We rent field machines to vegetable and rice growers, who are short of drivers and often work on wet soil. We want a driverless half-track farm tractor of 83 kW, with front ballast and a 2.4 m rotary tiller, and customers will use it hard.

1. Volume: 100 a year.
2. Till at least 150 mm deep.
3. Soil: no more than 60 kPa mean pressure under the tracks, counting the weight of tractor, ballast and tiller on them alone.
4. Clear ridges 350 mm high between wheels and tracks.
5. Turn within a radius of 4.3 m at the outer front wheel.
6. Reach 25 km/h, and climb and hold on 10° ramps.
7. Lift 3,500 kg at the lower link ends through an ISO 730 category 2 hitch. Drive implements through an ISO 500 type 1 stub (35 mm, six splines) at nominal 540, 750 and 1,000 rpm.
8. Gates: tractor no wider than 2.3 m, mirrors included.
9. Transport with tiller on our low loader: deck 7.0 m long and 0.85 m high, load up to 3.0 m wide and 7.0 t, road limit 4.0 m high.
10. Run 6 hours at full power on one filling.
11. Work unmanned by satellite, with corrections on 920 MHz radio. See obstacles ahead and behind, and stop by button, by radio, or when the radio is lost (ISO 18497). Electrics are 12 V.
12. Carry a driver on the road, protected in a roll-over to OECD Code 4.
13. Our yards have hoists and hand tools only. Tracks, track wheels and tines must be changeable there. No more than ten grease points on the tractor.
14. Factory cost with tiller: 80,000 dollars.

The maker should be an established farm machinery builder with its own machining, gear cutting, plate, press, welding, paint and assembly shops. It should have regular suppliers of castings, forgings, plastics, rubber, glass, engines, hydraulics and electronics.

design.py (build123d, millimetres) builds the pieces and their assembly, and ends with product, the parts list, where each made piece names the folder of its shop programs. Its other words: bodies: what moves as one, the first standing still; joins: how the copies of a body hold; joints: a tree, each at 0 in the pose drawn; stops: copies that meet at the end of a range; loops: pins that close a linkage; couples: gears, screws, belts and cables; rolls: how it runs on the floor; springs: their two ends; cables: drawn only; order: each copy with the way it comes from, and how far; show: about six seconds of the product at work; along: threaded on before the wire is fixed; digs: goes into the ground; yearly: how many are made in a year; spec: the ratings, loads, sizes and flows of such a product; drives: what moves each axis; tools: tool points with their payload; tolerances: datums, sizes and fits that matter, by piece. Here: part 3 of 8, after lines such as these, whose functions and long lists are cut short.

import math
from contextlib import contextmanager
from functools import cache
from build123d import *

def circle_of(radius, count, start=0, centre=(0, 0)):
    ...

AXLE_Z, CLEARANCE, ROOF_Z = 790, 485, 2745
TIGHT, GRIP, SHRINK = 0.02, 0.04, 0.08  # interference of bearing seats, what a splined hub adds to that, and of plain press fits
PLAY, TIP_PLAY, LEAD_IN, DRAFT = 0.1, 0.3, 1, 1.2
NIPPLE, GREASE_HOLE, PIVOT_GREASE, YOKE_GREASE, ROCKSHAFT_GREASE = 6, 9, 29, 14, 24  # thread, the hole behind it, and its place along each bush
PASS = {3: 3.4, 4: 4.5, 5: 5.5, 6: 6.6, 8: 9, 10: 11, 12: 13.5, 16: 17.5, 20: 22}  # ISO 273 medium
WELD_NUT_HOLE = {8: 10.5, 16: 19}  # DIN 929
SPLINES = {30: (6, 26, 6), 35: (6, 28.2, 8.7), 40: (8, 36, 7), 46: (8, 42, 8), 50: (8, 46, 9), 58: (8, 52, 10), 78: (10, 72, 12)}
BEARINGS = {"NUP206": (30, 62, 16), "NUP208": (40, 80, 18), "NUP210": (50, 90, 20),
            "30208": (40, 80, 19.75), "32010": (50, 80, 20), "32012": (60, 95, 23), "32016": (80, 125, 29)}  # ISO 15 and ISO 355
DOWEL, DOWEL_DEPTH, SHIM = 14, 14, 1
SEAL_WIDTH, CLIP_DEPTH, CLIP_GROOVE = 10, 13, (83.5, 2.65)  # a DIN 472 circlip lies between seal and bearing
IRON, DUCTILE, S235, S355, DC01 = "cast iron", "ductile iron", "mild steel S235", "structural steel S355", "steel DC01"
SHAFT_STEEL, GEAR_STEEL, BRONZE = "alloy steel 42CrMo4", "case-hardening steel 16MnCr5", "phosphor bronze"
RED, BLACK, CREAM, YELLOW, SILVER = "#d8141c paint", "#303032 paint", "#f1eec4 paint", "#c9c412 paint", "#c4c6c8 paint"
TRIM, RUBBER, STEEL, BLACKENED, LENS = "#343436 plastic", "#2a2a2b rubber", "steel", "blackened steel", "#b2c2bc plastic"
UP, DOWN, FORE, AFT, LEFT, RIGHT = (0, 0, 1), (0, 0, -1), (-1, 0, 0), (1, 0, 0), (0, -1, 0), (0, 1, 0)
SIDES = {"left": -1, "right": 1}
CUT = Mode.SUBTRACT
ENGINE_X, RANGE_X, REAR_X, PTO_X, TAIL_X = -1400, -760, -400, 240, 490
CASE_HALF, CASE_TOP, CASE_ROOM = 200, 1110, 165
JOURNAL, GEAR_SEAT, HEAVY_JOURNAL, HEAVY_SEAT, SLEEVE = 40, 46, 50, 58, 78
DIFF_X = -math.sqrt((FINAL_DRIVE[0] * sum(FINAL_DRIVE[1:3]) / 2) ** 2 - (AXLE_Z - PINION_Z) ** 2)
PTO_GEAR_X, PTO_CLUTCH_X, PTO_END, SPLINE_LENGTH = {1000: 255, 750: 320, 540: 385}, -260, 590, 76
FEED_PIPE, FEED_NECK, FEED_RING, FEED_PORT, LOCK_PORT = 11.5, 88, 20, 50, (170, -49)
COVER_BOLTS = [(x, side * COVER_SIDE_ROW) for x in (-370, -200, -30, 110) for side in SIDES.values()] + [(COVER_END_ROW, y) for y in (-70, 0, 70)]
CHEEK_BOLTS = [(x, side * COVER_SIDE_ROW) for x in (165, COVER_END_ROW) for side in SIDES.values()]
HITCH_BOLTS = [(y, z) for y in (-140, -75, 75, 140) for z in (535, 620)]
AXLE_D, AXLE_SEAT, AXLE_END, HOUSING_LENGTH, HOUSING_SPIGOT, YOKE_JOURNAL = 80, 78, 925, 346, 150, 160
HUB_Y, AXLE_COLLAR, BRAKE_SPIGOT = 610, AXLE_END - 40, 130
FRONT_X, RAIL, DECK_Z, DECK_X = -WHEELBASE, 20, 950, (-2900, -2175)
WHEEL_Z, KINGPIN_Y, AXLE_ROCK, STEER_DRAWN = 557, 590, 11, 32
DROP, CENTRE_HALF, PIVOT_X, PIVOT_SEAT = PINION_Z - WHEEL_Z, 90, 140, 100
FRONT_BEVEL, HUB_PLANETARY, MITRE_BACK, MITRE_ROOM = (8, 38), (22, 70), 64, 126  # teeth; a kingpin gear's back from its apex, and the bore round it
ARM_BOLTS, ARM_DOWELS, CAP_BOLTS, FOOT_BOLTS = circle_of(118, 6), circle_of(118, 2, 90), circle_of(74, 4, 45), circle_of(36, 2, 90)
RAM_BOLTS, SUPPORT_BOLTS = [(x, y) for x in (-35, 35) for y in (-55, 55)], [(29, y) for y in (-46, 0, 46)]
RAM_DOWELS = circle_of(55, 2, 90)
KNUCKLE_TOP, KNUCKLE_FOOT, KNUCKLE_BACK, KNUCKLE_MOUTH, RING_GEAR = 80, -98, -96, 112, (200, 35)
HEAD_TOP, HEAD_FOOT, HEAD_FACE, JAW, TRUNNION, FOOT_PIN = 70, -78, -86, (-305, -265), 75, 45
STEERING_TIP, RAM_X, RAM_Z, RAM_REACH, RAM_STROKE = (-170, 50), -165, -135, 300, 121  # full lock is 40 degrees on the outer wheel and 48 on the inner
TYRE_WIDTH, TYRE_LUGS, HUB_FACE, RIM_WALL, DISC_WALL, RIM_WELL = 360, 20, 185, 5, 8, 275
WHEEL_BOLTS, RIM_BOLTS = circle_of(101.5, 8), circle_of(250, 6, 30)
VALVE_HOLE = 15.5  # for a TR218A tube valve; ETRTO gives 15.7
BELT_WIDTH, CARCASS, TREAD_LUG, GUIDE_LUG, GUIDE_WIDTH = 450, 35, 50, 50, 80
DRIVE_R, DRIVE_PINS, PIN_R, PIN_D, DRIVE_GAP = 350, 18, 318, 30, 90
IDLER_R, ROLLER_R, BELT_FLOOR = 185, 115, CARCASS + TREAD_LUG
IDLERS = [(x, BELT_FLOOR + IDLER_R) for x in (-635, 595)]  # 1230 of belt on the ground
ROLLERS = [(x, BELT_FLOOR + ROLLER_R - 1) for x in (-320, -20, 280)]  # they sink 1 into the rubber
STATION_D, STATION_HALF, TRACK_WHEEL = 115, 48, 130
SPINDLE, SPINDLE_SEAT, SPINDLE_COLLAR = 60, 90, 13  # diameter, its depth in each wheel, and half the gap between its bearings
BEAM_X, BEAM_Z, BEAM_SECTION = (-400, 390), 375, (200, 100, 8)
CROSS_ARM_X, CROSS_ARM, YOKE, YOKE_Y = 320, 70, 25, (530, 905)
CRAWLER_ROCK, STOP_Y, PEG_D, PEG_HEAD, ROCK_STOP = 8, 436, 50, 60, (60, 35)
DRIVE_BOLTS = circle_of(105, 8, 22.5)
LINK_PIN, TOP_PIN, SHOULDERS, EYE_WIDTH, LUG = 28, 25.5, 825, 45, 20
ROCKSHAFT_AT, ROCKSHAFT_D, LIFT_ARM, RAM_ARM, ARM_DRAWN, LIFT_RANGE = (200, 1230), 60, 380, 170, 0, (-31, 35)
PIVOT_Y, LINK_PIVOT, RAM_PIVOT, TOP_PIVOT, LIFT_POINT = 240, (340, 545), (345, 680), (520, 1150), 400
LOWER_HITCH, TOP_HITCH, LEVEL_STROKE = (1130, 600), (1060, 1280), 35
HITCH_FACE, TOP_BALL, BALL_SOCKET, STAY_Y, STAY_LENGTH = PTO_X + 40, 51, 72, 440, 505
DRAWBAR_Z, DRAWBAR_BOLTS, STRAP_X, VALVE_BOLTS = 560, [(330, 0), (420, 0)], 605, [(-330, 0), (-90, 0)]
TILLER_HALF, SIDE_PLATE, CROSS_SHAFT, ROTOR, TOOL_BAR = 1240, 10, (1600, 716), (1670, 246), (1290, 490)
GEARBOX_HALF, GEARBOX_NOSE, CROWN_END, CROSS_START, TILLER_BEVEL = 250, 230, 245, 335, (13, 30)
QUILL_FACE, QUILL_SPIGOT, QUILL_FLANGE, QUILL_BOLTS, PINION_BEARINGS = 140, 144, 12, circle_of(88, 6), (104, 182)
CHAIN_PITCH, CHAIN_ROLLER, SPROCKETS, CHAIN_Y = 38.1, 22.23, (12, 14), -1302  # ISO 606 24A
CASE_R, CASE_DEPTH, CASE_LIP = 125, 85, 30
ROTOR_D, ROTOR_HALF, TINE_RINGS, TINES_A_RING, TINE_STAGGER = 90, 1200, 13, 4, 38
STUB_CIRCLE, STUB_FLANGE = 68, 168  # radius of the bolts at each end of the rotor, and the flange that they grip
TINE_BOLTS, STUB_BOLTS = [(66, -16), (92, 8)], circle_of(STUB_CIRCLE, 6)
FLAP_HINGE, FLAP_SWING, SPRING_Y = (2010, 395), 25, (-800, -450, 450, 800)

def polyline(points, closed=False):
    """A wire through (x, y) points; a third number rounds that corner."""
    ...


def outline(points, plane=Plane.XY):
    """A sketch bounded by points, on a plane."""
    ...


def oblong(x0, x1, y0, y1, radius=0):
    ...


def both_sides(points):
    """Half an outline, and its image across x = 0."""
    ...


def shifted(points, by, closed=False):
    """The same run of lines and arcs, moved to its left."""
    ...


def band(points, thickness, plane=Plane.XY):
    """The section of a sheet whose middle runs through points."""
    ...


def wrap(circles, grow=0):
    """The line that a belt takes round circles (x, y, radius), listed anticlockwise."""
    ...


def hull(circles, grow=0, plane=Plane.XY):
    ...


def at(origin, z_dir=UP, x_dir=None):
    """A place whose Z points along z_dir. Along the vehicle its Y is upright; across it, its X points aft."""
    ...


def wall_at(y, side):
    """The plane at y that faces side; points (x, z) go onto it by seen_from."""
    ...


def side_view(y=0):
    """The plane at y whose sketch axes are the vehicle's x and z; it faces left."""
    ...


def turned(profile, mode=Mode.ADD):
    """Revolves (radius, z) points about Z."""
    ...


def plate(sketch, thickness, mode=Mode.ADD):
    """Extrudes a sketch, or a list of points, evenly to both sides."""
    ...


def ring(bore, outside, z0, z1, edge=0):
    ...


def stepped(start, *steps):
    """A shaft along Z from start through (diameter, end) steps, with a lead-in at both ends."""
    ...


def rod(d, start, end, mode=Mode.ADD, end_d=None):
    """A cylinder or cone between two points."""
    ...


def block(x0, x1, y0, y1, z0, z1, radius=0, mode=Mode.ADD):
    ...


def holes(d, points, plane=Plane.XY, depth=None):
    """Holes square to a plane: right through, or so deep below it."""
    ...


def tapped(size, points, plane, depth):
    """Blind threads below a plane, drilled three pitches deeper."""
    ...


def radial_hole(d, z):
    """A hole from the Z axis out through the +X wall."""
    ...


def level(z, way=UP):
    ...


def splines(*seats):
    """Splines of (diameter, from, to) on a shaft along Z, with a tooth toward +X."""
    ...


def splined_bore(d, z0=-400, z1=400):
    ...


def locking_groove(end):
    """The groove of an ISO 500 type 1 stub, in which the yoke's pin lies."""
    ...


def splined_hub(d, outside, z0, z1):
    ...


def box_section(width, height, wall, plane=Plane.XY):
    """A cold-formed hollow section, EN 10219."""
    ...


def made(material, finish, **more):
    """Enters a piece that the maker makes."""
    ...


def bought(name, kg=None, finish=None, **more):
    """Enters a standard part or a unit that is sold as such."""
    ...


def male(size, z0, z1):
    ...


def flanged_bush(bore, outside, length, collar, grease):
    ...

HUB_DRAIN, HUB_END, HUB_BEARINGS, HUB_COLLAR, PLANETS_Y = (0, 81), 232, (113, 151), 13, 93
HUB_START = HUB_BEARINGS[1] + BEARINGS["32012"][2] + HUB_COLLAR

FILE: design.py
@made(DUCTILE, BLACK)
def make_wheel_hub():
    with BuildPart() as part:
        r = SPLINES[HEAVY_SEAT][1] / 2
        turned([(29.5, HUB_START), (57, HUB_START), (58, 163), (122, 163), (122, HUB_FACE), (69.5, HUB_FACE), (66, 215), (48, 222), (45, HUB_END), (r + 1, HUB_END), (r, HUB_END - 1), (r, HUB_START + 6),
                (29.5, HUB_START + 5)])
        splined_bore(HEAVY_SEAT)
        holes(16, WHEEL_BOLTS)
    return part.part


# A wheel that slips under 12 kN takes 4000 N m: 960 N m and 21 kN on the kingpin gears, 440 MPa at their roots
FRONT_GEARS = "matched gearbox set for a front axle: differential 8:38, kingpin bevel pairs 17:17 of module 6.5, planetary hub stages 22:70 of module 2.5"


def mitre_gear(apex, way):
    return [(r, apex + way * z) for r, z in ((36, 36.5), (55, 55.5), (60, 61), (56, MITRE_BACK), (23, MITRE_BACK), (23, MITRE_BACK + 2))]


@bought(FRONT_GEARS, 11)
def make_front_differential():
    with BuildPart() as part:
        end, bore, r = CENTRE_HALF + BEARINGS["32012"][2], (JOURNAL + PLAY) / 2, (SPINDLE + TIGHT) / 2
        turned([(bore, -end), (r, -end), (r, -CENTRE_HALF), (35, -CENTRE_HALF), (38, -60), (55, -30), (55, 18), (62, 14.5), (92, 21), (92, 38), (38, 48), (35, CENTRE_HALF), (r, CENTRE_HALF), (r, end), (bore, end)])
    return part.part


@bought(FRONT_GEARS, 1.1)
def make_front_pinion():
    with BuildPart() as part:
        turned([(0, 62), (13.5, 62), (20, 92), (18, PIVOT_X - 32), (15.01, PIVOT_X - 32), (15.01, 260), (0, 260)])
        splines((30, 221, 260))
    return part.part


@bought(FRONT_GEARS, 7)
def make_half_shaft():
    with BuildPart() as part:
        r, seat = (JOURNAL + TIGHT) / 2, KINGPIN_Y + HEAD_FACE - 20 + BEARINGS["30208"][2]
        turned([(0, KINGPIN_Y - 36.5), *mitre_gear(KINGPIN_Y, -1)[:-1], (23, seat), (r, seat), (r, 20), (0, 20)])
    return part.part


@bought(FRONT_GEARS, 3.6)
def make_kingpin_shaft():
    with BuildPart() as part:
        r, top = (JOURNAL + TIGHT) / 2, DROP + MITRE_BACK + 2
        turned([(0, 38), (r, 38), (r, DROP + 36.5), *mitre_gear(DROP, 1), (r, top), (r, top + 20), (0, top + 20)])
        splines((JOURNAL, 38, MITRE_BACK + 2))
    return part.part


@bought(FRONT_GEARS, 1.5)
def make_kingpin_gear():
    with BuildPart() as part:
        turned([(0, 36.5), *mitre_gear(0, 1), (0, MITRE_BACK + 2)])
        splined_bore(JOURNAL)
    return part.part


@bought(FRONT_GEARS, 3.3)
def make_hub_crown_wheel():
    with BuildPart() as part:
        r, back, sun = (JOURNAL + TIGHT) / 2, -MITRE_BACK - 2, PLANETS_Y - 30  # its shaft ends in the sun gear
        turned([(0, PLANETS_Y), (27.5, PLANETS_Y), (27.5, sun), (22, sun - 5), (22, -36.5), *mitre_gear(0, -1), (r, back), (r, back - 19), (0, back - 19)])
    return part.part


@bought(FRONT_GEARS, 2)
def make_ring_gear():
    with BuildPart() as part:
        ring(175 + PLAY, RING_GEAR[0] + SHRINK, KNUCKLE_MOUTH - RING_GEAR[1], KNUCKLE_MOUTH, LEAD_IN)  # knurled outside
    return part.part


@bought(FRONT_GEARS, 4.5)
def make_planet_carrier():
    with BuildPart() as part:
        ring(55 + PLAY, 175, KNUCKLE_MOUTH - RING_GEAR[1] + 1, KNUCKLE_MOUTH - 1)
        splined_bore(SLEEVE, PLANETS_Y + 1)
    return part.part


@bought("front drive propeller shaft, balanced tube 50 x 3, 1360 long, splined ends", 6, BLACK)
def make_propeller_shaft():
    with BuildPart() as part:
        start, end = FRONT_X + 222, RANGE_X - 52
        stepped(start, (55, start + 60), (50, end - 70), (JOURNAL + TIGHT, end))
        splined_bore(30, start, start + 40)
        splines((JOURNAL, end - 48, end))
    return part.part


STEERING_RAM = "double-rod steering cylinder 63/36 x 242, 160 bar, with stroke sensor"


@bought(STEERING_RAM, 9, BLACK)
def make_steering_cylinder():
    with BuildPart() as part:
        rod(80, (RAM_X, -150, RAM_Z), (RAM_X, 150, RAM_Z))
        block(RAM_X, 55, -75, 75, -PIVOT_X - 20, -PIVOT_X)
        holes(36 + PLAY, [(RAM_X, RAM_Z)], Plane.XZ)
        holes(PASS[16], RAM_BOLTS)
        holes(DOWEL, RAM_DOWELS)
    return part.part


@bought(STEERING_RAM, 5, "chrome")
def make_steering_rod():
    with BuildPart() as part:
        rod(36, (0, -RAM_REACH - 18, 0), (0, RAM_REACH + 18, 0))
        for side in SIDES.values():
            block(-20, 20, side * (RAM_REACH - 26), side * (RAM_REACH + 20), 12, 20, mode=CUT)
            holes(22, [(0, side * RAM_REACH)])
    return part.part


TIE_ROD = "tie rod with two sealed joints, 22 studs"
TIE_LENGTH = math.dist((RAM_X, RAM_REACH), (STEERING_TIP[0], KINGPIN_Y + STEERING_TIP[1]))
TIE_LOW, TIE_HIGH = RAM_Z + 12 + 15, KNUCKLE_TOP - DROP + 15


@bought(TIE_ROD, 1.35, BLACK)
def make_tie_rod():
    with BuildPart() as part:
        rod(22, (0, 0, TIE_LOW), (TIE_LENGTH, 0, TIE_HIGH + 2))
        for x, z in ((0, TIE_LOW), (TIE_LENGTH, TIE_HIGH)):
            rod(46, (x, 0, z - 14), (x, 0, z + 14))
            holes(26 + PLAY, [(x, 0)])
    return part.part


@bought(TIE_ROD, 0.2)
def make_tie_rod_stud():
    with BuildPart() as part:
        stepped(-18, (34, -14.1), (26, 15), (22 + TIGHT, 35))
    return part.part


# ---------------------------------------------------------------- front wheel

RIM = [(322, 0), (326, 0), (326, 10), (300, 22), (298, 68), (RIM_WELL, 92), (RIM_WELL, 228), (298, 252), (300, 298), (326, 310), (326, 320)]
DISC = [(0, 4), (128, 4, 16), (165, 48, 30), (205, 48, 30), (229, 19, 10), (300, 19)]


@made(S235, CREAM)
def make_rim():
    with BuildPart() as part:
        turned(RIM + shifted(RIM, -RIM_WALL)[::-1])
        holes(VALVE_HOLE, [(0, RIM[-1][1] / 2)], Plane.YZ.offset(RIM_WELL + 20), 30)
    return part.part


@made(S235, CREAM)
def make_rim_lug():
    with BuildPart() as part:
        ring(456, 2 * RIM_WELL - 0.4, 0, 20)
        block(200, 300, -35, 35, 0, 20, mode=Mode.INTERSECT)
        holes(16, [(math.hypot(*RIM_BOLTS[0]), 0)])
    return part.part


def disc_form(side):
    with BuildPart() as part:
        turned([*shifted(DISC, side * DISC_WALL / 2), (DISC[-1][0], -40), (0, -40)])
    return part.part


@made(S235, CREAM)
def make_wheel_disc():
    with BuildPart() as part:
        revolve(band(DISC, DISC_WALL, Plane.XZ), Axis.Z)
        plate([(*p, 85) for p in circle_of(284, 6, 30)], 200, Mode.INTERSECT)
        holes(140, [(0, 0)])
        holes(PASS[16], WHEEL_BOLTS + RIM_BOLTS)
    return part.part


@bought("radial farm tyre 360/70R24 with tube and TR218A valve", 62, RUBBER, material="rubber NR")
def make_tyre():
    with BuildPart() as part:
        half = TYRE_WIDTH / 2
        mirrored = lambda points: points + [(p[0], -p[1], *p[2:]) for p in points[::-1]]
        turned(mirrored([(303.8, 118), (304.4, 134.5), (333, 147), (345, 160, 15), (420, half + 4, 120), (505, half - 12, 45), (520, 60, 400)])
               + mirrored([(350, -135, 30), (420, -160, 80), (490, -140, 40), (498, -50, 300)]))
        bar = [(-14, -62, 510, WHEEL_Z - 0.1), (60, -8, 508, WHEEL_Z - 1), (125, 44, 496, WHEEL_Z - 7), (half, 70, 452, WHEEL_Z - 28)]  # across, round the tread, root, tip
        lugs = []
        for side in (-1, 1):
            lug = Solid.make_loft([Pos(0, 0, side * z) * Rot(0, 0, math.degrees(along / WHEEL_Z)) * polyline([(root, -25), (tip, -15), (tip, 15), (root, 25)], closed=True)
                                   for z, along, root, tip in bar], ruled=True)
            lugs += [Rot(0, 0, 360 * (k + (side > 0) / 2) / TYRE_LUGS) * lug for k in range(TYRE_LUGS)]
        add(lugs)
        rod(14, (RIM_WELL - 15, 0, 0), (510, 0, 0))
        rod(9, (RIM_WELL - 48, 0, 0), (RIM_WELL, 0, 0))
    return part.part


# ---------------------------------------------------------------- crawlers

BEAM_TOP, BEAM_FOOT = BEAM_Z + BEAM_SECTION[1] / 2, BEAM_Z - BEAM_SECTION[1] / 2
YOKE_BOLTS = [(end * CROSS_ARM_X + step, BEAM_TOP + CROSS_ARM / 2 + step * end) for end in (-1, 1) for step in (-16, 16)]
BELT_WHEELS = [(0, AXLE_Z, DRIVE_R), *[(*idler, IDLER_R) for idler in IDLERS]]
SLIDER_X = BEAM_X[0] - 30


@bought("rubber crawler belt 450 wide, 35 drive lugs, steel cords", 150, RUBBER, material="rubber NR")
def make_crawler_belt():
    with BuildPart() as part:
        plate(hull(BELT_WHEELS, CARCASS), BELT_WIDTH)
        plate(hull(BELT_WHEELS), BELT_WIDTH, CUT)
        run = wrap(BELT_WHEELS)
        count, top = round(run.length * DRIVE_PINS / (math.tau * DRIVE_R)), run.param_at_point((0, AXLE_Z + DRIVE_R, 0))
        taper = lambda root, tip, y0, y1: Solid.make_loft([outline(points, side_view(y)).outer_wire() for points, y in ((root, y0), (tip, y1))], ruled=True)
        guide = taper(oblong(-32, 32, -GUIDE_WIDTH / 2, GUIDE_WIDTH / 2), oblong(-14, 14, -28, 28), -6, GUIDE_LUG)
        bar = lambda half, inset, side: [(x + way * half, side * z) for way in (-1, 1) for x, z in ((-32, 4), (18, 110), (24, BELT_WIDTH / 2 - inset))[::-way]]
        treads = [taper(bar(40, 1, side), bar(16, 45, side), -CARCASS + 14, -CARCASS - TREAD_LUG) for side in (-1, 1)]
        lugs = []
        for k in range(count):
            for lug, phase in ((guide, 0), (treads[0], 0), (treads[1], 0.5)):
                share = (top + (k + phase) / count) % 1
                lugs.append(Plane(run @ share, x_dir=run % share, z_dir=UP) * lug)
        add(lugs)
        split(bisect_by=Plane.XZ, keep=Keep.BOTTOM)  # the ground flattens the lugs under the idlers
    return part.part


DRIVE_PIN_SPOTS = circle_of(PIN_R, DRIVE_PINS)


@made(S355, BLACK)
def make_drive_disc():
    with BuildPart() as part:
        ring(130.4, 2 * DRIVE_R, -10, 10)
        for k in range(6):
            plate(outline([(155, -40, 20), (262, -98, 25), (282, 0, 200), (262, 98, 25), (155, 40, 20)], Plane(Rot(0, 0, 60 * k))), 20, CUT)
        holes(PIN_D + 0.4, DRIVE_PIN_SPOTS)
        holes(PASS[20], DRIVE_BOLTS)
    return part.part


@made(S355, BLACK)
def make_drive_ring():
    with BuildPart() as part:
        ring(290, 2 * DRIVE_R, -10, 10)
        for k in range(9):
            plate(outline([(185, -42, 15), (272, -76, 15), (284, 0, 200), (272, 76, 15), (185, 42, 15)], Plane(Rot(0, 0, 40 * k))), 20, CUT)
        holes(PIN_D + 0.4, DRIVE_PIN_SPOTS)
    return part.part


@made(S355, BLACK)
def make_drive_pin():
    with BuildPart() as part:
        Cylinder(PIN_D / 2, DRIVE_GAP + 52)
    return part.part

@made(DUCTILE, BLACK)
def make_drive_hub():
    with BuildPart() as part:
        r = SPLINES[AXLE_SEAT][1] / 2
        turned([(r + 1, -42), (68, -42), (74, 15), (130, 15), (130, 45), (65, 45), (65, 54), (64, 55), (r + 1, 55), (r, 54), (r, -41)])
        splined_bore(AXLE_SEAT)
        holes(20, DRIVE_BOLTS)
    return part.part


@made(S355, BLACK)
def make_hub_spacer():
    with BuildPart() as part:
        ring(72.5, 82.5, HUB_Y + 55, AXLE_COLLAR)
    return part.part


@made(SHAFT_STEEL, STEEL)
def make_axle_collar():
    with BuildPart() as part:
        r, end = (HEAVY_JOURNAL - GRIP) / 2, AXLE_END - 20 - AXLE_COLLAR
        turned([(r + 1, 0), (40, 0), (40, 8), (30, 8), (30, end - 0.5), (29.5, end), (r, end), (r, 1)])
    return part.part


def track_wheel(radius, spokes):
    """A cast wheel: rim, hub and blade spokes, all drafted from the middle."""
    half = TRACK_WHEEL / 2
    turned([(radius, 0), (radius - 1.3, half), (radius - 10, half), (radius - 14, 0), (radius - 10, -half), (radius - 1.3, -half)])
    turned([(0, -half - 1), (46, -half - 1), (50, 0), (30, half + 1), (0, half + 1)])
    blade = lambda r, reach: outline([(-7, 0), (-4, -reach), (4, -reach), (7, 0), (4, reach), (-4, reach)], Plane.YZ.offset(r)).outer_wire()
    spoke = Solid.make_loft([blade(25, half - 12), blade(radius - 8, half - 28)], ruled=True)
    add([Rot(0, 0, 360 * k / spokes + 15) * spoke for k in range(spokes)])
    holes(SPINDLE, [(0, 0)], level(-half - 1, DOWN), SPINDLE_SEAT)
    holes(PASS[20], [(0, 0)])


@made(IRON, BLACK)
def make_idler():
    with BuildPart() as part:
        track_wheel(IDLER_R, 6)
    return part.part


@made(IRON, BLACK)
def make_roller():
    with BuildPart() as part:
        track_wheel(ROLLER_R, 5)
    return part.part


WHEEL_SEAT = (STATION_HALF + 1, STATION_HALF + TRACK_WHEEL + 3)


@made(SHAFT_STEEL, BLACKENED)
def make_station_shaft():
    with BuildPart() as part:
        end = WHEEL_SEAT[0] + SPINDLE_SEAT - 1  # 36 kN of belt pull on a pair of idlers bend it by 80 MPa
        slip, tight = (SPINDLE - GRIP) / 2, (SPINDLE + TIGHT) / 2
        half = [(34, SPINDLE_COLLAR), (tight, SPINDLE_COLLAR), (tight, WHEEL_SEAT[0] - 2), (slip, WHEEL_SEAT[0]), (slip, end - LEAD_IN), (slip - LEAD_IN, end), (0, end)]
        turned([(r, -z) for r, z in half[::-1]] + half)
        for way in (1, -1):
            tapped(20, [(0, 0)], level(way * end, (0, 0, way)), 32)
    return part.part


@made(S355, BLACK)
def make_station_boss():
    with BuildPart() as part:
        r = BEARINGS["32012"][1] / 2
        end = [(41, SPINDLE_COLLAR), (r, SPINDLE_COLLAR), (r, STATION_HALF - 1), (r + 1, STATION_HALF), (STATION_D / 2, STATION_HALF)]
        turned(end + [(r, -z) for r, z in end[::-1]])
    return part.part


@made(S355, BLACK)
def make_track_beam():
    with BuildPart() as part:
        extrude(box_section(*BEAM_SECTION, level(BEAM_X[0])), BEAM_X[1] - BEAM_X[0])
        holes(WELD_NUT_HOLE[16], [(0, -x) for x in SLIDER_BOLTS], wall_at(50, 1), 20)
    return part.part


SLIDER_BOLTS, SLIDER_TOP = (-250, -205), BEAM_TOP - BEAM_SECTION[2] - 1


@made(S355, BLACK)
def make_track_keel():
    with BuildPart() as part:
        x, z = IDLERS[1]
        low = ROLLERS[0][1] + 5
        plate([(-398, BEAM_FOOT), (-398, low, 10), (x - 90, low), (x - 10, z - 75), (x - 10, z + 75), (BEAM_X[1] + 30, BEAM_TOP, 30), (BEAM_X[1], BEAM_TOP), (BEAM_X[1], BEAM_FOOT)], 20)
        holes(STATION_D + 0.4, [*ROLLERS, IDLERS[1]])
    return part.part


@made(S355, BLACK)
def make_idler_slider():
    with BuildPart() as part:
        x, z = IDLERS[0]
        plate([(x + 10, z + 75), (x + 10, z - 75), (x + 80, z - 75, 30), (SLIDER_X, BEAM_FOOT + 8, 30), (-170, BEAM_FOOT + 8, 10), (-170, SLIDER_TOP, 10),
               (SLIDER_X, SLIDER_TOP), (SLIDER_X, BEAM_TOP + 60, 5), (SLIDER_X - 50, BEAM_TOP + 60, 20)], YOKE)
        holes(STATION_D + 0.4, [IDLERS[0]])
    return part.part


@made(S355, BLACK)
def make_slider_guide():
    with BuildPart() as part:
        edge = BEAM_SECTION[0] / 2 - BEAM_SECTION[2] - 0.5
        plate([(YOKE / 2, BEAM_FOOT + 8), (edge, BEAM_FOOT + 8, 10), (edge, SLIDER_TOP, 10), (YOKE / 2, SLIDER_TOP)], 20)
    return part.part


@bought("grease tension cylinder 50 x 40 with M16 stud", 1.3, BLACK, threads=[male(16, 0, -22)])
def make_belt_tensioner():
    with BuildPart() as part:
        stepped(-22, (16, 0), (60, 55), (32, -CROSS_ARM_X - CROSS_ARM / 2 - SLIDER_X))
    return part.part


@made(S355, BLACK)
def make_cross_arm():
    with BuildPart() as part:
        half = (YOKE_Y[1] - YOKE_Y[0]) / 2
        Box(CROSS_ARM, CROSS_ARM, 2 * half)
        for way in (1, -1):
            tapped(16, [(step, way * step) for step in (-16, 16)], level(way * half, (0, 0, way)), 24)
        tapped(16, [(0, 0)], wall_at(CROSS_ARM / 2, 1), 26)
    return part.part


def yoke(eye, *ears):
    legs = both_sides([(250, 550, 90), (270, 405, 15), (368, 405, 15), (368, 570, 130), (185, 620, 40), (185, 690, 15), (60, 690), (60, AXLE_Z)])
    for shape in (legs, *ears):
        plate(shape, YOKE)
    rod(eye + 50, (0, AXLE_Z, -YOKE / 2), (0, AXLE_Z, YOKE / 2))
    holes(eye + 0.4, [(0, AXLE_Z)])
    holes(PASS[16], YOKE_BOLTS)


@made(S355, BLACK)
def make_inner_yoke():
    with BuildPart() as part:
        yoke(200, both_sides([(100, AXLE_Z + 70), (135, AXLE_Z + 90, 10), (135, AXLE_Z + 160, 20)]))
    return part.part


@made(S355, BLACK)
def make_outer_yoke():
    with BuildPart() as part:
        yoke(140)
    return part.part


@made(S355, BLACK)
def make_inner_yoke_boss():
    with BuildPart() as part:
        ring(170, 200, 2, 65, LEAD_IN)
        radial_hole(NIPPLE, YOKE_GREASE)
    return part.part


@made(BRONZE, "bronze")
def make_yoke_bush():
    with BuildPart() as part:
        flanged_bush(YOKE_JOURNAL, 170, 63.6, 186, YOKE_GREASE)
    return part.part


def capped_boss(outside):
    """It holds a seal and a bearing, which go in from z = 0, and an end cap."""
    r = outside / 2
    turned([(41, 0), (r, 0), (r, 46), (r - 4, 50), (31, 50), (31, 34), (36, 34), (36, 30), (40, 30), (40, 1)])


@made(S355, BLACK)
def make_outer_yoke_boss():
    with BuildPart() as part:
        capped_boss(140)
    return part.part


@made(SHAFT_STEEL, BLACK)
def make_rock_peg():
    with BuildPart() as part:
        stepped(52, (PEG_D + SHRINK, 98), (PEG_HEAD, 145))
    return part.part


@made(S355, BLACK)
def make_rock_stop():
    with BuildPart() as part:
        Box(*ROCK_STOP, YOKE_Y[0] - YOKE - STOP_Y + 15, align=(Align.CENTER, Align.CENTER, Align.MIN))
    return part.part


# ---------------------------------------------------------------- hitch but for its top link

FORK = EYE_WIDTH + 1 + 2 * LUG  # over the two lugs that hold an eye
TOP_FORK = TOP_BALL + 1 + 2 * LUG
TOP_LUG_Y = (TOP_FORK - LUG) / 2
LUG_Y, HITCH_Y, COVER_Z = (FORK - LUG) / 2, (SHOULDERS + EYE_WIDTH) / 2, CASE_TOP + 20
LINK_LENGTH, TOP_LENGTH = math.dist(LINK_PIVOT, LOWER_HITCH), math.dist(TOP_PIVOT, TOP_HITCH)
ARM_TIP, RAM_TIP = (Vector(ROCKSHAFT_AT) + Vector(reach, 0).rotate(Axis.Z, ARM_DRAWN) for reach in (LIFT_ARM, RAM_ARM))
ROD_FOOT = Vector(LINK_PIVOT) + (Vector(LOWER_HITCH) - Vector(LINK_PIVOT)) * LIFT_POINT / LINK_LENGTH
ROD_LENGTH, RAM_LENGTH = (ARM_TIP - ROD_FOOT).length, (RAM_TIP - Vector(RAM_PIVOT)).length
LINK_Y = PIVOT_Y + (HITCH_Y - PIVOT_Y) * LIFT_POINT / LINK_LENGTH  # the three pins of a lower link lie in one line, so its load doesn't roll it
ROCKSHAFT_SPLINES = [(HEAVY_SEAT, -LINK_Y - FORK / 2, FORK / 2 - PIVOT_Y), (HEAVY_SEAT, PIVOT_Y - FORK / 2, LINK_Y + FORK / 2)]
LINK_LINE = [(-60, 0), (110, 0, 55), (LIFT_POINT - 110, LINK_Y - PIVOT_Y, 55), (LIFT_POINT + 110, LINK_Y - PIVOT_Y, 55), (LINK_LENGTH - 110, HITCH_Y - PIVOT_Y, 55), (LINK_LENGTH + 60, HITCH_Y - PIVOT_Y)]
PIN_HOLE, TOP_HOLE = LINK_PIN + 0.3, TOP_PIN + 0.3


@made(S355, BLACK)
def make_top_cover():
    with BuildPart() as part:
        extrude(outline(oblong(REAR_X, PTO_X, -196, 196, 15)), COVER_Z - CASE_TOP)
        holes(PASS[12], COVER_BOLTS + CHEEK_BOLTS)
        holes(10, VALVE_BOLTS)
        holes(20, [OIL_FILLER])
        holes(FEED_PIPE, [(DIFF_X + LOCK_PORT[0], LOCK_PORT[1])])
        holes(32, [(-210, 0)])  # the valves drain into the case
    return part.part


OIL_FILLER, SENSOR_BOLTS = (60, -90), [(ROCKSHAFT_AT[0] - 108, ROCKSHAFT_AT[1] + z) for z in (-35, -5)]


@made(S355, BLACK)
def make_lift_cheek():
    with BuildPart() as part:
        x, z = ROCKSHAFT_AT
        plate([(-20, COVER_Z), (PTO_X, COVER_Z), (x + 75, z - 50, 40), (x + 75, z + 75, 70), (x - 50, z + 75, 70)], LUG)
        holes(100.4, [ROCKSHAFT_AT])
        holes(6, SENSOR_BOLTS)
    return part.part


@made(S355, BLACK)
def make_rockshaft_boss():
    with BuildPart() as part:
        ring(70, 100, 2, 90, LEAD_IN)
        radial_hole(NIPPLE, ROCKSHAFT_GREASE)
    return part.part


@made(BRONZE, "bronze")
def make_rockshaft_bush():
    with BuildPart() as part:
        flanged_bush(ROCKSHAFT_D, 70, 60, 90, ROCKSHAFT_GREASE)
    return part.part


@made(SHAFT_STEEL, STEEL)
def make_rockshaft():
    with BuildPart() as part:
        d, start, end = ROCKSHAFT_SPLINES[1]
        stepped(-end, (d + TIGHT, -start), (ROCKSHAFT_D - PLAY, start), (d + TIGHT, end))
        splines(*ROCKSHAFT_SPLINES)
    return part.part


@made(S355, BLACK)
def make_lift_arm_hub():
    with BuildPart() as part:
        d, start, end = ROCKSHAFT_SPLINES[1]
        splined_hub(d, 100, (start - end) / 2, (end - start) / 2)
    return part.part


@made(S355, BLACK)
def make_lift_arm():
    with BuildPart() as part:
        plate(hull([(0, 0, 72), (LIFT_ARM, 0, 38)]), LUG)
        holes(100.4, [(0, 0)])
        holes(PIN_HOLE, [(LIFT_ARM, 0)])
        holes(42, [(RAM_ARM, 0)])  # the pin of the ram goes in through here
    return part.part


@made(S355, BLACK)
def make_ram_arm():
    with BuildPart() as part:
        plate(hull([(0, 5, 72), (RAM_ARM, 0, 38)]), LUG)  # its heel is the cam that the angle sensor reads
        holes(100.4, [(0, 0)])
        holes(PIN_HOLE, [(RAM_ARM, 0)])
    return part.part


@made(S355, BLACK)
def make_top_link_bracket():
    with BuildPart() as part:
        x, z = TOP_PIVOT
        heel = [(PTO_X, COVER_Z), (PTO_X, CASE_TOP + 2), (PTO_X + 20, z - 45, 30)]  # it is welded to the edge of the cover too
        plate([(20, COVER_Z), *heel, (x + 36, z - 45, 36), (x + 36, z + 45, 36), (80, z + 45, 30)], LUG)
        holes(TOP_HOLE, [TOP_PIVOT])
    return part.part


@made(S355, BLACK)
def make_hitch_plate():
    with BuildPart() as part:
        extrude(outline(both_sides([(STAY_Y + FORK / 2, 490, 10), (STAY_Y + FORK / 2, 725, 5), (196, 725, 5), (196, 655, 20)])), HITCH_FACE - PTO_X)
        holes(PASS[20], HITCH_BOLTS)
    return part.part


@made(S355, BLACK)
def make_hitch_lug():
    with BuildPart() as part:
        plate([(HITCH_FACE, 500), (375, 500, 40), (373, 575, 30), (330, 612, 20), (379, 650, 30), (383, 718, 36), (HITCH_FACE, 718)], LUG)
        holes(PIN_HOLE, [LINK_PIVOT, RAM_PIVOT])
    return part.part


@made(S355, BLACK)
def make_drawbar_bracket():
    with BuildPart() as part:
        extrude(outline([(HITCH_FACE, -100), (630, -82, 20), (630, 82, 20), (HITCH_FACE, 100)]), 25)
        holes(20, DRAWBAR_BOLTS)
    return part.part


@made(S355, BLACK)
def make_drawbar_strap():
    with BuildPart() as part:
        plate(both_sides([(45.3, -50), (45.3, 0), (80, 0), (80, -78, 15)]), 40)  # 22 kN on the pin bend the bar by 130 MPa over its edge
    return part.part


@made(S355, BLACK)
def make_drawbar_rib():
    with BuildPart() as part:
        plate([(HITCH_FACE, DRAWBAR_Z + 25), (620, DRAWBAR_Z + 25), (620, 615, 10), (440, 653, 40), (HITCH_FACE, 653)], LUG)
    return part.part


@made(S355, BLACK)
def make_drawbar():
    with BuildPart() as part:
        block(-25, 25, -45, 45, 285, PTO_END + 300)  # ISO 6489-3 category 2
        holes(PASS[20], [(y, x) for x, y in DRAWBAR_BOLTS], Plane.YZ)
        holes(33, [(0, PTO_END + 250)], Plane.YZ)
    return part.part


PIN_THREAD, TOP_PIN_THREAD = ((20, fork / 2, fork / 2 + 20) for fork in (FORK, TOP_FORK))


def shoulder_pin(d, thread):
    size, half, end = thread
    stepped(-half - 7, (40, -half), (d, half - 4), (size, end))


@made(SHAFT_STEEL, BLACKENED, threads=[male(*PIN_THREAD)])
def make_link_pin():
    with BuildPart() as part:
        shoulder_pin(LINK_PIN, PIN_THREAD)
    return part.part


@made(SHAFT_STEEL, BLACKENED, threads=[male(*TOP_PIN_THREAD)])
def make_top_pin():
    with BuildPart() as part:
        shoulder_pin(TOP_PIN, TOP_PIN_THREAD)
    return part.part


@made(S355, BLACK)
def make_lower_link():
    with BuildPart() as part:
        plate(band(LINK_LINE, 25, Plane.XZ), 114)
        plate(oblong(-56, LINK_LENGTH + 56, -55, 55, 54), 600, Mode.INTERSECT)
        holes(72.4, [(0, 0), (LIFT_POINT, 0), (LINK_LENGTH, 0)])
    return part.part


def ball(bore, width=EYE_WIDTH):
    Sphere(width / 2 + 5.5)
    Box(70, 70, width, mode=Mode.INTERSECT)
    holes(bore, [(0, 0)])


def ball_socket(x=0, width=EYE_WIDTH):
    with Locations((x, 0)):
        Cylinder(width / 2 + 13.5, 24)
        Sphere(width / 2 + 5.65, mode=CUT)


BALL_END, TOP_LINK = "weld-on ball end, category 2", "adjustable top link, category 2"


@bought(BALL_END, 0.33, BLACK, material=S355)
def make_ball_end():
    with BuildPart() as part:
        ball_socket()
    return part.part


@bought(BALL_END, 0.45)
def make_link_ball():
    with BuildPart() as part:
        ball(PIN_HOLE)
    return part.part


@bought(TOP_LINK, 4.5, BLACK)
def make_top_link():
    with BuildPart() as part:
        rod(23, (30, 0, 0), (TOP_LENGTH - 30, 0, 0))
        rod(44, (90, 0, 0), (TOP_LENGTH - 170, 0, 0))
        for x in (0, TOP_LENGTH):
            ball_socket(x, TOP_BALL)
    return part.part


@bought(TOP_LINK, 0.48)
def make_top_link_ball():
    with BuildPart() as part:
        ball(TOP_HOLE, TOP_BALL)
    return part.part


STABILISER = "telescopic stabiliser with welding shanks and locking pin, category 2, 80 kN"


@bought(STABILISER, 2.3, BLACK, material=S355)
def make_stabiliser():
    with BuildPart() as part:
        block(30, 70, -16, 16, -12, 12)
        rod(48, (65, 0, 0), (340, 0, 0))
        rod(32 + PLAY, (90, 0, 0), (340, 0, 0), CUT)
        rod(14, (290, 20, 0), (290, 42, 0))
        holes(BALL_SOCKET, [(0, 0)])
    return part.part


@bought(STABILISER, 2.1, BLACK, material=S355)
def make_stabiliser_rod():
    with BuildPart() as part:
        block(-70, -30, -15, 15, -12, 12)
        rod(32, (-65, 0, 0), (160 - STAY_LENGTH, 0, 0))
        holes(BALL_SOCKET, [(0, 0)])
    return part.part


@made(S355, BLACK)
def make_stabiliser_lug():
    with BuildPart() as part:
        start, end = (Vector(p[:2]) for p in shifted(LINK_LINE, 12.5)[3:5])
        x, y = STAY_LENGTH, STAY_Y - PIVOT_Y
        plate([*[tuple(start + (end - start) * share)[:2] for share in (0.1, 0.72)], (x + 14, y + 42, 25), (x - 46, y + 22, 25)], LUG)
        holes(PIN_HOLE, [(x, y)])
    return part.part


def eye(x):
    rod(64, (x, 0, -EYE_WIDTH / 2), (x, 0, EYE_WIDTH / 2))
    holes(PIN_HOLE, [(x, 0)])


def clevis(x):
    plate([(x - 125, -32), (x + 32, -32, 32), (x + 32, 32, 32), (x - 125, 32)], FORK)
    block(x - 100, x + 40, -40, 40, LUG - FORK / 2, FORK / 2 - LUG, mode=CUT)
    holes(PIN_HOLE, [(x, 0)])


@bought("adjustable lift rod with clevis, category 2", 8, BLACK)
def make_lift_rod():
    with BuildPart() as part:
        rod(30, (20, 0, 0), (ROD_LENGTH - 110, 0, 0))
        rod(45, (130, 0, 0), (ROD_LENGTH - 190, 0, 0))
        eye(0)
        clevis(ROD_LENGTH)
    return part.part


LIFT_RAM, LEVEL_RAM = "lift cylinder 80/36 x 190, 196 bar, with check valve", "levelling cylinder 75/36 x 80, 196 bar, with check valves and stroke sensor"


def barrel(d, start, end):
    rod(d, (start, 0, 0), (end, 0, 0))
    rod(36 + PLAY, (start + 10, 0, 0), (end, 0, 0), CUT)


@bought(LIFT_RAM, 9, BLACK)
def make_lift_cylinder():
    with BuildPart() as part:
        barrel(92, 55, 385)
        rod(40, (20, 0, 0), (55, 0, 0))
        eye(0)
    return part.part


@bought(LIFT_RAM, 3.5, "chrome")
def make_lift_piston():
    with BuildPart() as part:
        rod(36, (156, 0, 0), (RAM_LENGTH - 20, 0, 0))
        eye(RAM_LENGTH)
    return part.part


@bought(LEVEL_RAM, 6.7, BLACK, material=S355)
def make_level_cylinder():
    with BuildPart() as part:
        barrel(88, 142, 380)
        block(30, 142, -18, 18, -12, 12)
        holes(BALL_SOCKET, [(0, 0)])
    return part.part


@bought(LEVEL_RAM, 5, BLACK)
def make_level_piston():
    with BuildPart() as part:
        rod(36, (190, 0, 0), (ROD_LENGTH - 110, 0, 0))
        clevis(ROD_LENGTH)
    return part.part


@bought("solenoid valve block 12 V, lift, PTO and brake sections by wire, levelling and clutch sections by CAN, relief valve 196 bar", 14, "cast iron")
def make_valve_block():
    with BuildPart() as part:
        block(-350, -70, -60, 60, 0, 10)
        block(-305, -115, -70, 70, 0, 90, 5)
        for x in range(-280, -120, 46):
            rod(36, (x, -120, 50), (x, 120, 50))
        holes(PASS[10], VALVE_BOLTS)
    return part.part


@bought("inductive cam angle sensor 5 V", 0.06, TRIM)
def make_angle_sensor():
    with BuildPart() as part:
        block(-10, 30, -25, 25, 0, 4)
        block(10, 30, -12, 25, 0, 56)
        holes(PASS[6], [(0, -15), (0, 15)])
    return part.part


# ---------------------------------------------------------------- rotary tiller

CASE_CIRCLES = [(*CROSS_SHAFT, CASE_R), (*ROTOR, CASE_R)]
CASE_BOLTS = [tuple(wrap(CASE_CIRCLES, 18) @ ((k + 0.5) / 14))[:2] for k in range(14)]
FLAP = [(FLAP_HINGE[0] + 12.5, FLAP_HINGE[1] - 8.4), (2150, 300, 8), (2240, 70, 8), (2415, 12)]
FLAP_STOP = tuple(Vector(FLAP[1][:2]) + Vector(52, -9.5).rotate(Axis.Z, -Vector(AFT).get_angle(Vector(FLAP[2][:2]) - Vector(FLAP[1][:2]))))[:2]
SPRING_FOOT, SPRING_HEAD = Vector(2095, 395), Vector(1840, 700)


@made(IRON, RED)
def make_tiller_gearbox():
    with BuildPart() as part:
        half = [(135, GEARBOX_FACE), (135, GEARBOX_FACE - 32), (116, GEARBOX_FACE - 40)]
        for y in (170, 130, 90):  # cooling ribs
            half += [(116, y + 9), (136, y + 5), (136, y - 5), (116, y - 9)]
        revolve(outline([(0, GEARBOX_FACE), *half, *[(r, -y) for r, y in half[::-1]], (0, -GEARBOX_FACE)]), Axis.Y)
        rod(204, (0, 0, 0), (-QUILL_FACE, 0, 0))
        extrude(outline(oblong(-60, 60, -110, 110, 12), level(90)), 60, taper=2)
        rod(44, (0, 0, -100), (0, 0, -150), end_d=38)
        holes(200, [(0, 0)], Plane.XZ)
        nose = Plane(at((-QUILL_FACE, 0, 0), FORE))
        holes(QUILL_SPIGOT, [(0, 0)], nose, 80)
        tapped(10, QUILL_BOLTS, nose, 20)
        tapped(16, MAST_BOLTS, level(150), 33)
        holes(20, [GEARBOX_FILLER], level(150), 70)
        holes(12, [(0, 0)], level(-150, DOWN), 70)  # drain
        for side in SIDES.values():
            holes(208, [(0, 0)], wall_at(side * GEARBOX_FACE, side), 10)
            tapped(12, ARM_BOLTS, wall_at(side * GEARBOX_FACE, side), 23)
    return part.part


@made(DUCTILE, RED)
def make_bearing_carrier():
    with BuildPart() as part:
        face, start = GEARBOX_FACE, CARRIER_Y
        turned([(41, start), (56, start), (64, face - 8), (103.95, face - 8), (103.95, face), (135, face), (135, GEARBOX_HALF), (37, GEARBOX_HALF), (37, CARRIER_SEAL),
                (31, CARRIER_SEAL), (31, start + 24), (36, start + 24), (36, start + 20), (40, start + 20), (40, start + 1)])
        holes(PASS[12], ARM_BOLTS)
    return part.part


MAST_BOLTS, GEARBOX_FILLER, GEARBOX_FACE, CARRIER_Y, CARRIER_SEAL = [(-30, 0), (30, 0)], (0, 84), GEARBOX_HALF - 12, 90, 170
SPROCKET_SEATS, SPROCKET_END = (TILLER_HALF + 24, TILLER_HALF + 30), 18 - CHAIN_Y  # each hub is clamped against its bearing
PINION_NUT = PINION_BEARINGS[1] + BEARINGS["32010"][2]
TILLER_GEARS = "spiral bevel gearbox set 13:30 of module 6.5, with 35 six-spline input shaft"


def fine_thread(is_male, z0, z1):
    return {"male": is_male, "d": HEAVY_JOURNAL, "pitch": 1.5, "from": [0, 0, z0], "to": [0, 0, z1]}


@bought(TILLER_GEARS, 4.1, threads=[fine_thread(True, PINION_NUT, PINION_NUT + 15)])
def make_tiller_pinion():
    with BuildPart() as part:
        stepped(100, (90, PINION_BEARINGS[0]), (AXLE_D + TIGHT, PINION_BEARINGS[0] + BEARINGS["32016"][2]), (HEAVY_JOURNAL + TIGHT, PINION_NUT - 2), (HEAVY_JOURNAL, PINION_NUT + 15), (JOURNAL, GEARBOX_NOSE), (34.8, GEARBOX_NOSE + 50))
        turned([(0, 65), (27.7, 65), (41.8, 97.5), (38, 101), (0, 101)])
        splines((35, GEARBOX_NOSE + 4, GEARBOX_NOSE + 50))
        locking_groove(GEARBOX_NOSE + 50)
    return part.part


@bought("self-locking slotted nut M50x1.5, KM 10 sizes", 0.14, threads=[fine_thread(False, 0, 11)])
def make_pinion_nut():
    with BuildPart() as part:
        turned([(25, 0), (29.5, 0), (35, 3), (35, 11), (25, 11)])
    return part.part


@made(DUCTILE, RED)
def make_pinion_quill():
    with BuildPart() as part:
        # Its bearings stand back to back: 41 kN on the teeth give 54 kN on the 32016 and 13 kN on the 32010
        r, (inner, outer), flange = QUILL_SPIGOT / 2 - 0.03, PINION_BEARINGS, QUILL_FACE + QUILL_FLANGE
        seat = inner + BEARINGS["32016"][2]
        turned([(63.5, inner), (r - 1, inner), (r, inner + 1), (r, QUILL_FACE), (102, QUILL_FACE), (102, flange), (60, flange), (54, GEARBOX_NOSE), (41, GEARBOX_NOSE), (40, GEARBOX_NOSE - 1),
                (40, outer), (35, outer), (35, seat + 4), (56, seat + 4), (56, seat), (62.5, seat), (62.5, inner + 1)])
        holes(PASS[10], QUILL_BOLTS)
    return part.part


@made(S235, RED)
def make_input_shield():
    with BuildPart() as part:
        length = GEARBOX_NOSE + 104 + 50 - QUILL_FACE - QUILL_FLANGE
        plate(band(both_sides([(145, length), (145, 1.5, 5)]), 3, Plane.XZ), 200)
        plate(band([(100, 1.5), (115, 1.5, 5), (115, length)], 3, Plane.YZ), 270)
        holes(122, [(0, 0)])
        holes(PASS[10], QUILL_BOLTS)
    return part.part


@bought(TILLER_GEARS, 7)
def make_tiller_crown_wheel():
    with BuildPart() as part:
        turned([(0, 35), (58, 35), (65, 28.7), (97.5, 42.8), (97.5, 60), (38, 66), (38, 86), (26.5, CARRIER_Y), (0, CARRIER_Y)])
        splined_bore(HEAVY_JOURNAL)
    return part.part


# These shafts are measured from the middle toward the left.
CROWN_SPLINES = [(HEAVY_JOURNAL, -CARRIER_Y, -34), (HEAVY_JOURNAL, CROWN_END - 56, CROWN_END)]
CROSS_SPLINES = [(HEAVY_JOURNAL, CROSS_START, CROSS_START + 56), (HEAVY_JOURNAL, SPROCKET_SEATS[0], SPROCKET_END)]
STUB_SPLINES = [(HEAVY_JOURNAL, SPROCKET_SEATS[1], SPROCKET_END)]


@made(SHAFT_STEEL, STEEL)
def make_cross_shaft():
    with BuildPart() as part:
        stepped(CROSS_START, (HEAVY_JOURNAL + TIGHT, CROSS_START + 55), (55, TILLER_HALF + 4), (HEAVY_JOURNAL + TIGHT, SPROCKET_END - 1))
        splines(*CROSS_SPLINES)
        tapped(16, [(0, 0)], level(SPROCKET_END - 1), 32)
    return part.part


@made(SHAFT_STEEL, STEEL)
def make_crown_shaft():
    with BuildPart() as part:
        stepped(-CARRIER_Y - 20, (JOURNAL + TIGHT, -CARRIER_Y), (HEAVY_JOURNAL + TIGHT, CROWN_END))
        splines(*CROWN_SPLINES)
    return part.part


@made(SHAFT_STEEL, STEEL)
def make_cross_coupling():
    with BuildPart() as part:
        splined_hub(HEAVY_JOURNAL, 70, CROWN_END - 55, CROSS_START + 55)
    return part.part


@made(S355, RED)
def make_tube_flange():
    with BuildPart() as part:
        ring(74, 270, 0, 20)
        holes(PASS[12], ARM_BOLTS)
    return part.part


@made(S355, RED)
def make_drive_tube():
    with BuildPart() as part:
        ring(80, 90, GEARBOX_HALF + 20, TILLER_HALF)
    return part.part


@made(S355, RED)
def make_tube_gusset():
    with BuildPart() as part:
        x, z = TOOL_BAR[0] - CROSS_SHAFT[0], TOOL_BAR[1] - CROSS_SHAFT[1]
        plate([(-45, 45), (x - 25, z + 40), (x + 40, z + 40), (x + 40, z - 25), (45, -45)], 10)
        holes(90.4, [(0, 0)])
    return part.part


@made(S355, RED)
def make_tool_bar():
    with BuildPart() as part:
        plate(box_section(80, 80, 5), 2 * TILLER_HALF)
    return part.part


def side_plate(case):
    plate([(1225, 590, 15), (1225, 410, 15), (1400, 400, 40), (1520, 200, 60), (1600, 110, 60), (2230, 130, 60), (2305, 250, 120), (2220, 390, 200), (1980, 508, 100),
           (1755, 510, 30), (1690, 805, 80), (1520, 805, 80), (1470, 570, 30)], SIDE_PLATE)
    if case:
        plate(hull(CASE_CIRCLES, CASE_LIP), SIDE_PLATE)
        holes(8, CASE_BOLTS)
        holes(10, [TENSIONER_AT])
    holes(110.4, [ROTOR, CROSS_SHAFT] if case else [ROTOR])
    holes(25.4, [FLAP_HINGE])
    holes(16, FLAP_STOPS)


FLAP_STOPS = [FLAP_STOP, tuple(Vector(FLAP_HINGE) + (Vector(FLAP_STOP) + Vector(17.7, 7) - Vector(FLAP_HINGE)).rotate(Axis.Z, FLAP_SWING))[:2]]
CHAIN_CIRCLES = [(*centre, CHAIN_PITCH / 2 / math.sin(math.pi / teeth)) for centre, teeth in zip((CROSS_SHAFT, ROTOR), SPROCKETS)]
TENSIONER_AT = (1587.5, 474)  # inside the slack run


@made(S355, RED)
def make_left_side_plate():
    with BuildPart() as part:
        side_plate(case=True)
    return part.part


@made(S355, RED)
def make_right_side_plate():
    with BuildPart() as part:
        side_plate(case=False)
    return part.part


@made(S355, RED)
def make_bearing_boss():
    with BuildPart() as part:
        turned([(40, 0), (55, 0), (55, 30), (46, 30), (45, 29), (45, 4), (40, 4)])
    return part.part


@made(S355, RED)
def make_left_rotor_boss():
    with BuildPart() as part:
        turned([(41, 0), (55, 0), (55, 35), (36, 35), (36, 30), (40, 30), (40, 1)])
    return part.part


@made(S355, RED)
def make_right_rotor_boss():
    with BuildPart() as part:
        capped_boss(110)
    return part.part


def chain_case_form(wall):
    """The outside of the chain case, or with wall its inside, on the face of its flange."""
    with BuildPart() as part:
        extrude(hull(CASE_CIRCLES, CASE_LIP + 20 - wall, level(-20)), 22 - wall)
        loft([hull(CASE_CIRCLES, -wall - (z - 2) * 0.1, level(z)) for z in (2 - wall, CASE_DEPTH - wall)], ruled=True)
        fillet(part.faces().sort_by(Axis.Z)[-1].edges(), 28 - wall)
        fillet(part.faces().filter_by(Plane.XY).sort_by(Axis.Z)[1].inner_wires()[0].edges(), 6 + wall)
        loft([hull(CASE_CIRCLES, grow - wall / 4, level(CASE_DEPTH + z - wall)) for grow, z in ((-58, 0), (-76, 9))], ruled=True)
    return part.part


@made(DC01, RED)
def make_chain_case():
    with BuildPart() as part:
        add(chain_case_form(0))
        add(chain_case_form(2), mode=CUT)
        extrude(hull(CASE_CIRCLES, CASE_LIP, level(-5)), 200, mode=Mode.INTERSECT)
        holes(PASS[8], CASE_BOLTS)
    return part.part


ROLLER_SEAT, FLANK_ANGLE, TOOTH_HEIGHT, TOOTH_WIDTH = CHAIN_ROLLER / 2 + 0.2, 25, 9, 24


def sprocket(teeth, seat):
    pitch_radius, flank_slope = CHAIN_PITCH / 2 / math.sin(math.pi / teeth), math.tan(math.radians(FLANK_ANGLE))
    apex = pitch_radius - ROLLER_SEAT / math.sin(math.radians(FLANK_ANGLE))
    r, start, end = SPLINES[HEAVY_JOURNAL][1] / 2, seat + CHAIN_Y, SPROCKET_END + CHAIN_Y
    turned([(r + 1, start), (29.5, start), (29.5, start + 1), (35, start + 8), (35, end), (r + 1, end), (r, end - 1), (r, start + 1)])
    splined_bore(HEAVY_JOURNAL)
    ring(60, 2 * (pitch_radius + TOOTH_HEIGHT), -TOOTH_WIDTH / 2, TOOTH_WIDTH / 2)
    for k in range(teeth):
        plate(outline([(apex, 0, ROLLER_SEAT), (apex + 40, -40 * flank_slope), (apex + 40, 40 * flank_slope)], Plane(Rot(0, 0, 360 * k / teeth))), TOOTH_WIDTH, CUT)


@made(SHAFT_STEEL, STEEL)
def make_top_sprocket():
    with BuildPart() as part:
        sprocket(SPROCKETS[0], SPROCKET_SEATS[0])
    return part.part


@made(SHAFT_STEEL, STEEL)
def make_rotor_sprocket():
    with BuildPart() as part:
        sprocket(SPROCKETS[1], SPROCKET_SEATS[1])
    return part.part


@bought("roller chain ISO 606 24A, 38 links", 7.5)
def make_chain():
    with BuildPart() as part:
        plate(hull(CHAIN_CIRCLES, 16.5), 50)
        plate(hull(CHAIN_CIRCLES, -16.5), 50, CUT)
        plate(hull(CHAIN_CIRCLES, TOOTH_HEIGHT + 0.05), 25.4, CUT)
    return part.part


@bought("eccentric chain tensioner, PA6 shoe", 0.03, "white plastic")
def make_chain_tensioner():
    with BuildPart() as part:
        ring(PASS[10], 29, 0, 62)
    return part.part


@made(S355, BLACK)
def make_rotor_tube():
    with BuildPart() as part:
        ring(ROTOR_D - 16, ROTOR_D, -ROTOR_HALF, ROTOR_HALF)
    return part.part

@made(S355, BLACK)
def make_rotor_end():
    with BuildPart() as part:
        ring(30, STUB_FLANGE + 10, 0, 12)
        holes(PASS[16], STUB_BOLTS)
    return part.part


def rotor_stub(end):
    stepped(ROTOR_HALF + 12, (STUB_FLANGE, ROTOR_HALF + 30), (60, TILLER_HALF + SEAL_WIDTH), (HEAVY_JOURNAL + TIGHT, end))
    holes(16, STUB_BOLTS)


@made(SHAFT_STEEL, STEEL)
def make_left_rotor_stub():
    with BuildPart() as part:
        rotor_stub(SPROCKET_END - 1)
        splines(*STUB_SPLINES)
        tapped(16, [(0, 0)], level(SPROCKET_END - 1), 32)
    return part.part


@made(SHAFT_STEEL, STEEL)
def make_right_rotor_stub():
    with BuildPart() as part:
        rotor_stub(TILLER_HALF + 30)
    return part.part


@made(S355, BLACK)
def make_tine_flange():
    with BuildPart() as part:
        ring(ROTOR_D + 0.4, 224, -6, 6)
        for k in range(TINES_A_RING):
            holes(12, TINE_BOLTS, Plane(Rot(0, 0, 360 * k / TINES_A_RING)))
    return part.part


TINE_ROOT, TINE_WAY, TINE_WIDTH, EDGE_ANGLE, EDGE_Z = Vector(155, 26), Vector(AFT).rotate(Axis.Z, 48), 48, 20, 2.5
TINE_EDGE, TINE_BACK = (TINE_ROOT + Vector(UP).cross(TINE_WAY) * way * TINE_WIDTH / 2 for way in (-1, 1))


def blunt_tine(side):
    """A blade that is swept back, and whose tip curls to one side."""
    with BuildPart() as part:
        lead, knee, heel, trail = ((p.X, p.Y) for p in (TINE_EDGE, TINE_EDGE - TINE_WAY * 50, TINE_BACK - TINE_WAY * 18, TINE_BACK))
        plate([(49, -36, 6), (*knee, 90), lead, trail, (*heel, 30), (49, 28, 6)], 8)
        plate(band([(0, 0), (48, 0, 68), (76, side * 62)], 8, Plane(TINE_ROOT, x_dir=TINE_WAY, z_dir=TINE_WAY.cross(Vector(UP)))), TINE_WIDTH)
        holes(PASS[12], TINE_BOLTS)
    return part.part


def tine(side):
    add(blunt_tine(side))
    slope, square = math.tan(math.radians(EDGE_ANGLE)), Plane(TINE_EDGE, x_dir=Vector(UP).cross(TINE_WAY), z_dir=TINE_WAY)
    plate(outline([(-1, side * (EDGE_Z + slope)), (20, side * (EDGE_Z - 20 * slope)), (-1, -side * 6)], square), 200, CUT)  # the bevel runs out in the curl


@made(SHAFT_STEEL, YELLOW)
def make_left_tine():
    with BuildPart() as part:
        tine(1)
    return part.part


@made(SHAFT_STEEL, YELLOW)
def make_right_tine():
    with BuildPart() as part:
        tine(-1)
    return part.part


HOOD_Z = 502


@made(S355, BLACK)
def make_tiller_hood():
    with BuildPart() as part:
        plate(band([(1335, 330), (1380, 420, 8), (1520, HOOD_Z - 1.5, 8), (1880, HOOD_Z - 1.5, 8), (1992, 420)], 3), 2 * TILLER_HALF)
    return part.part
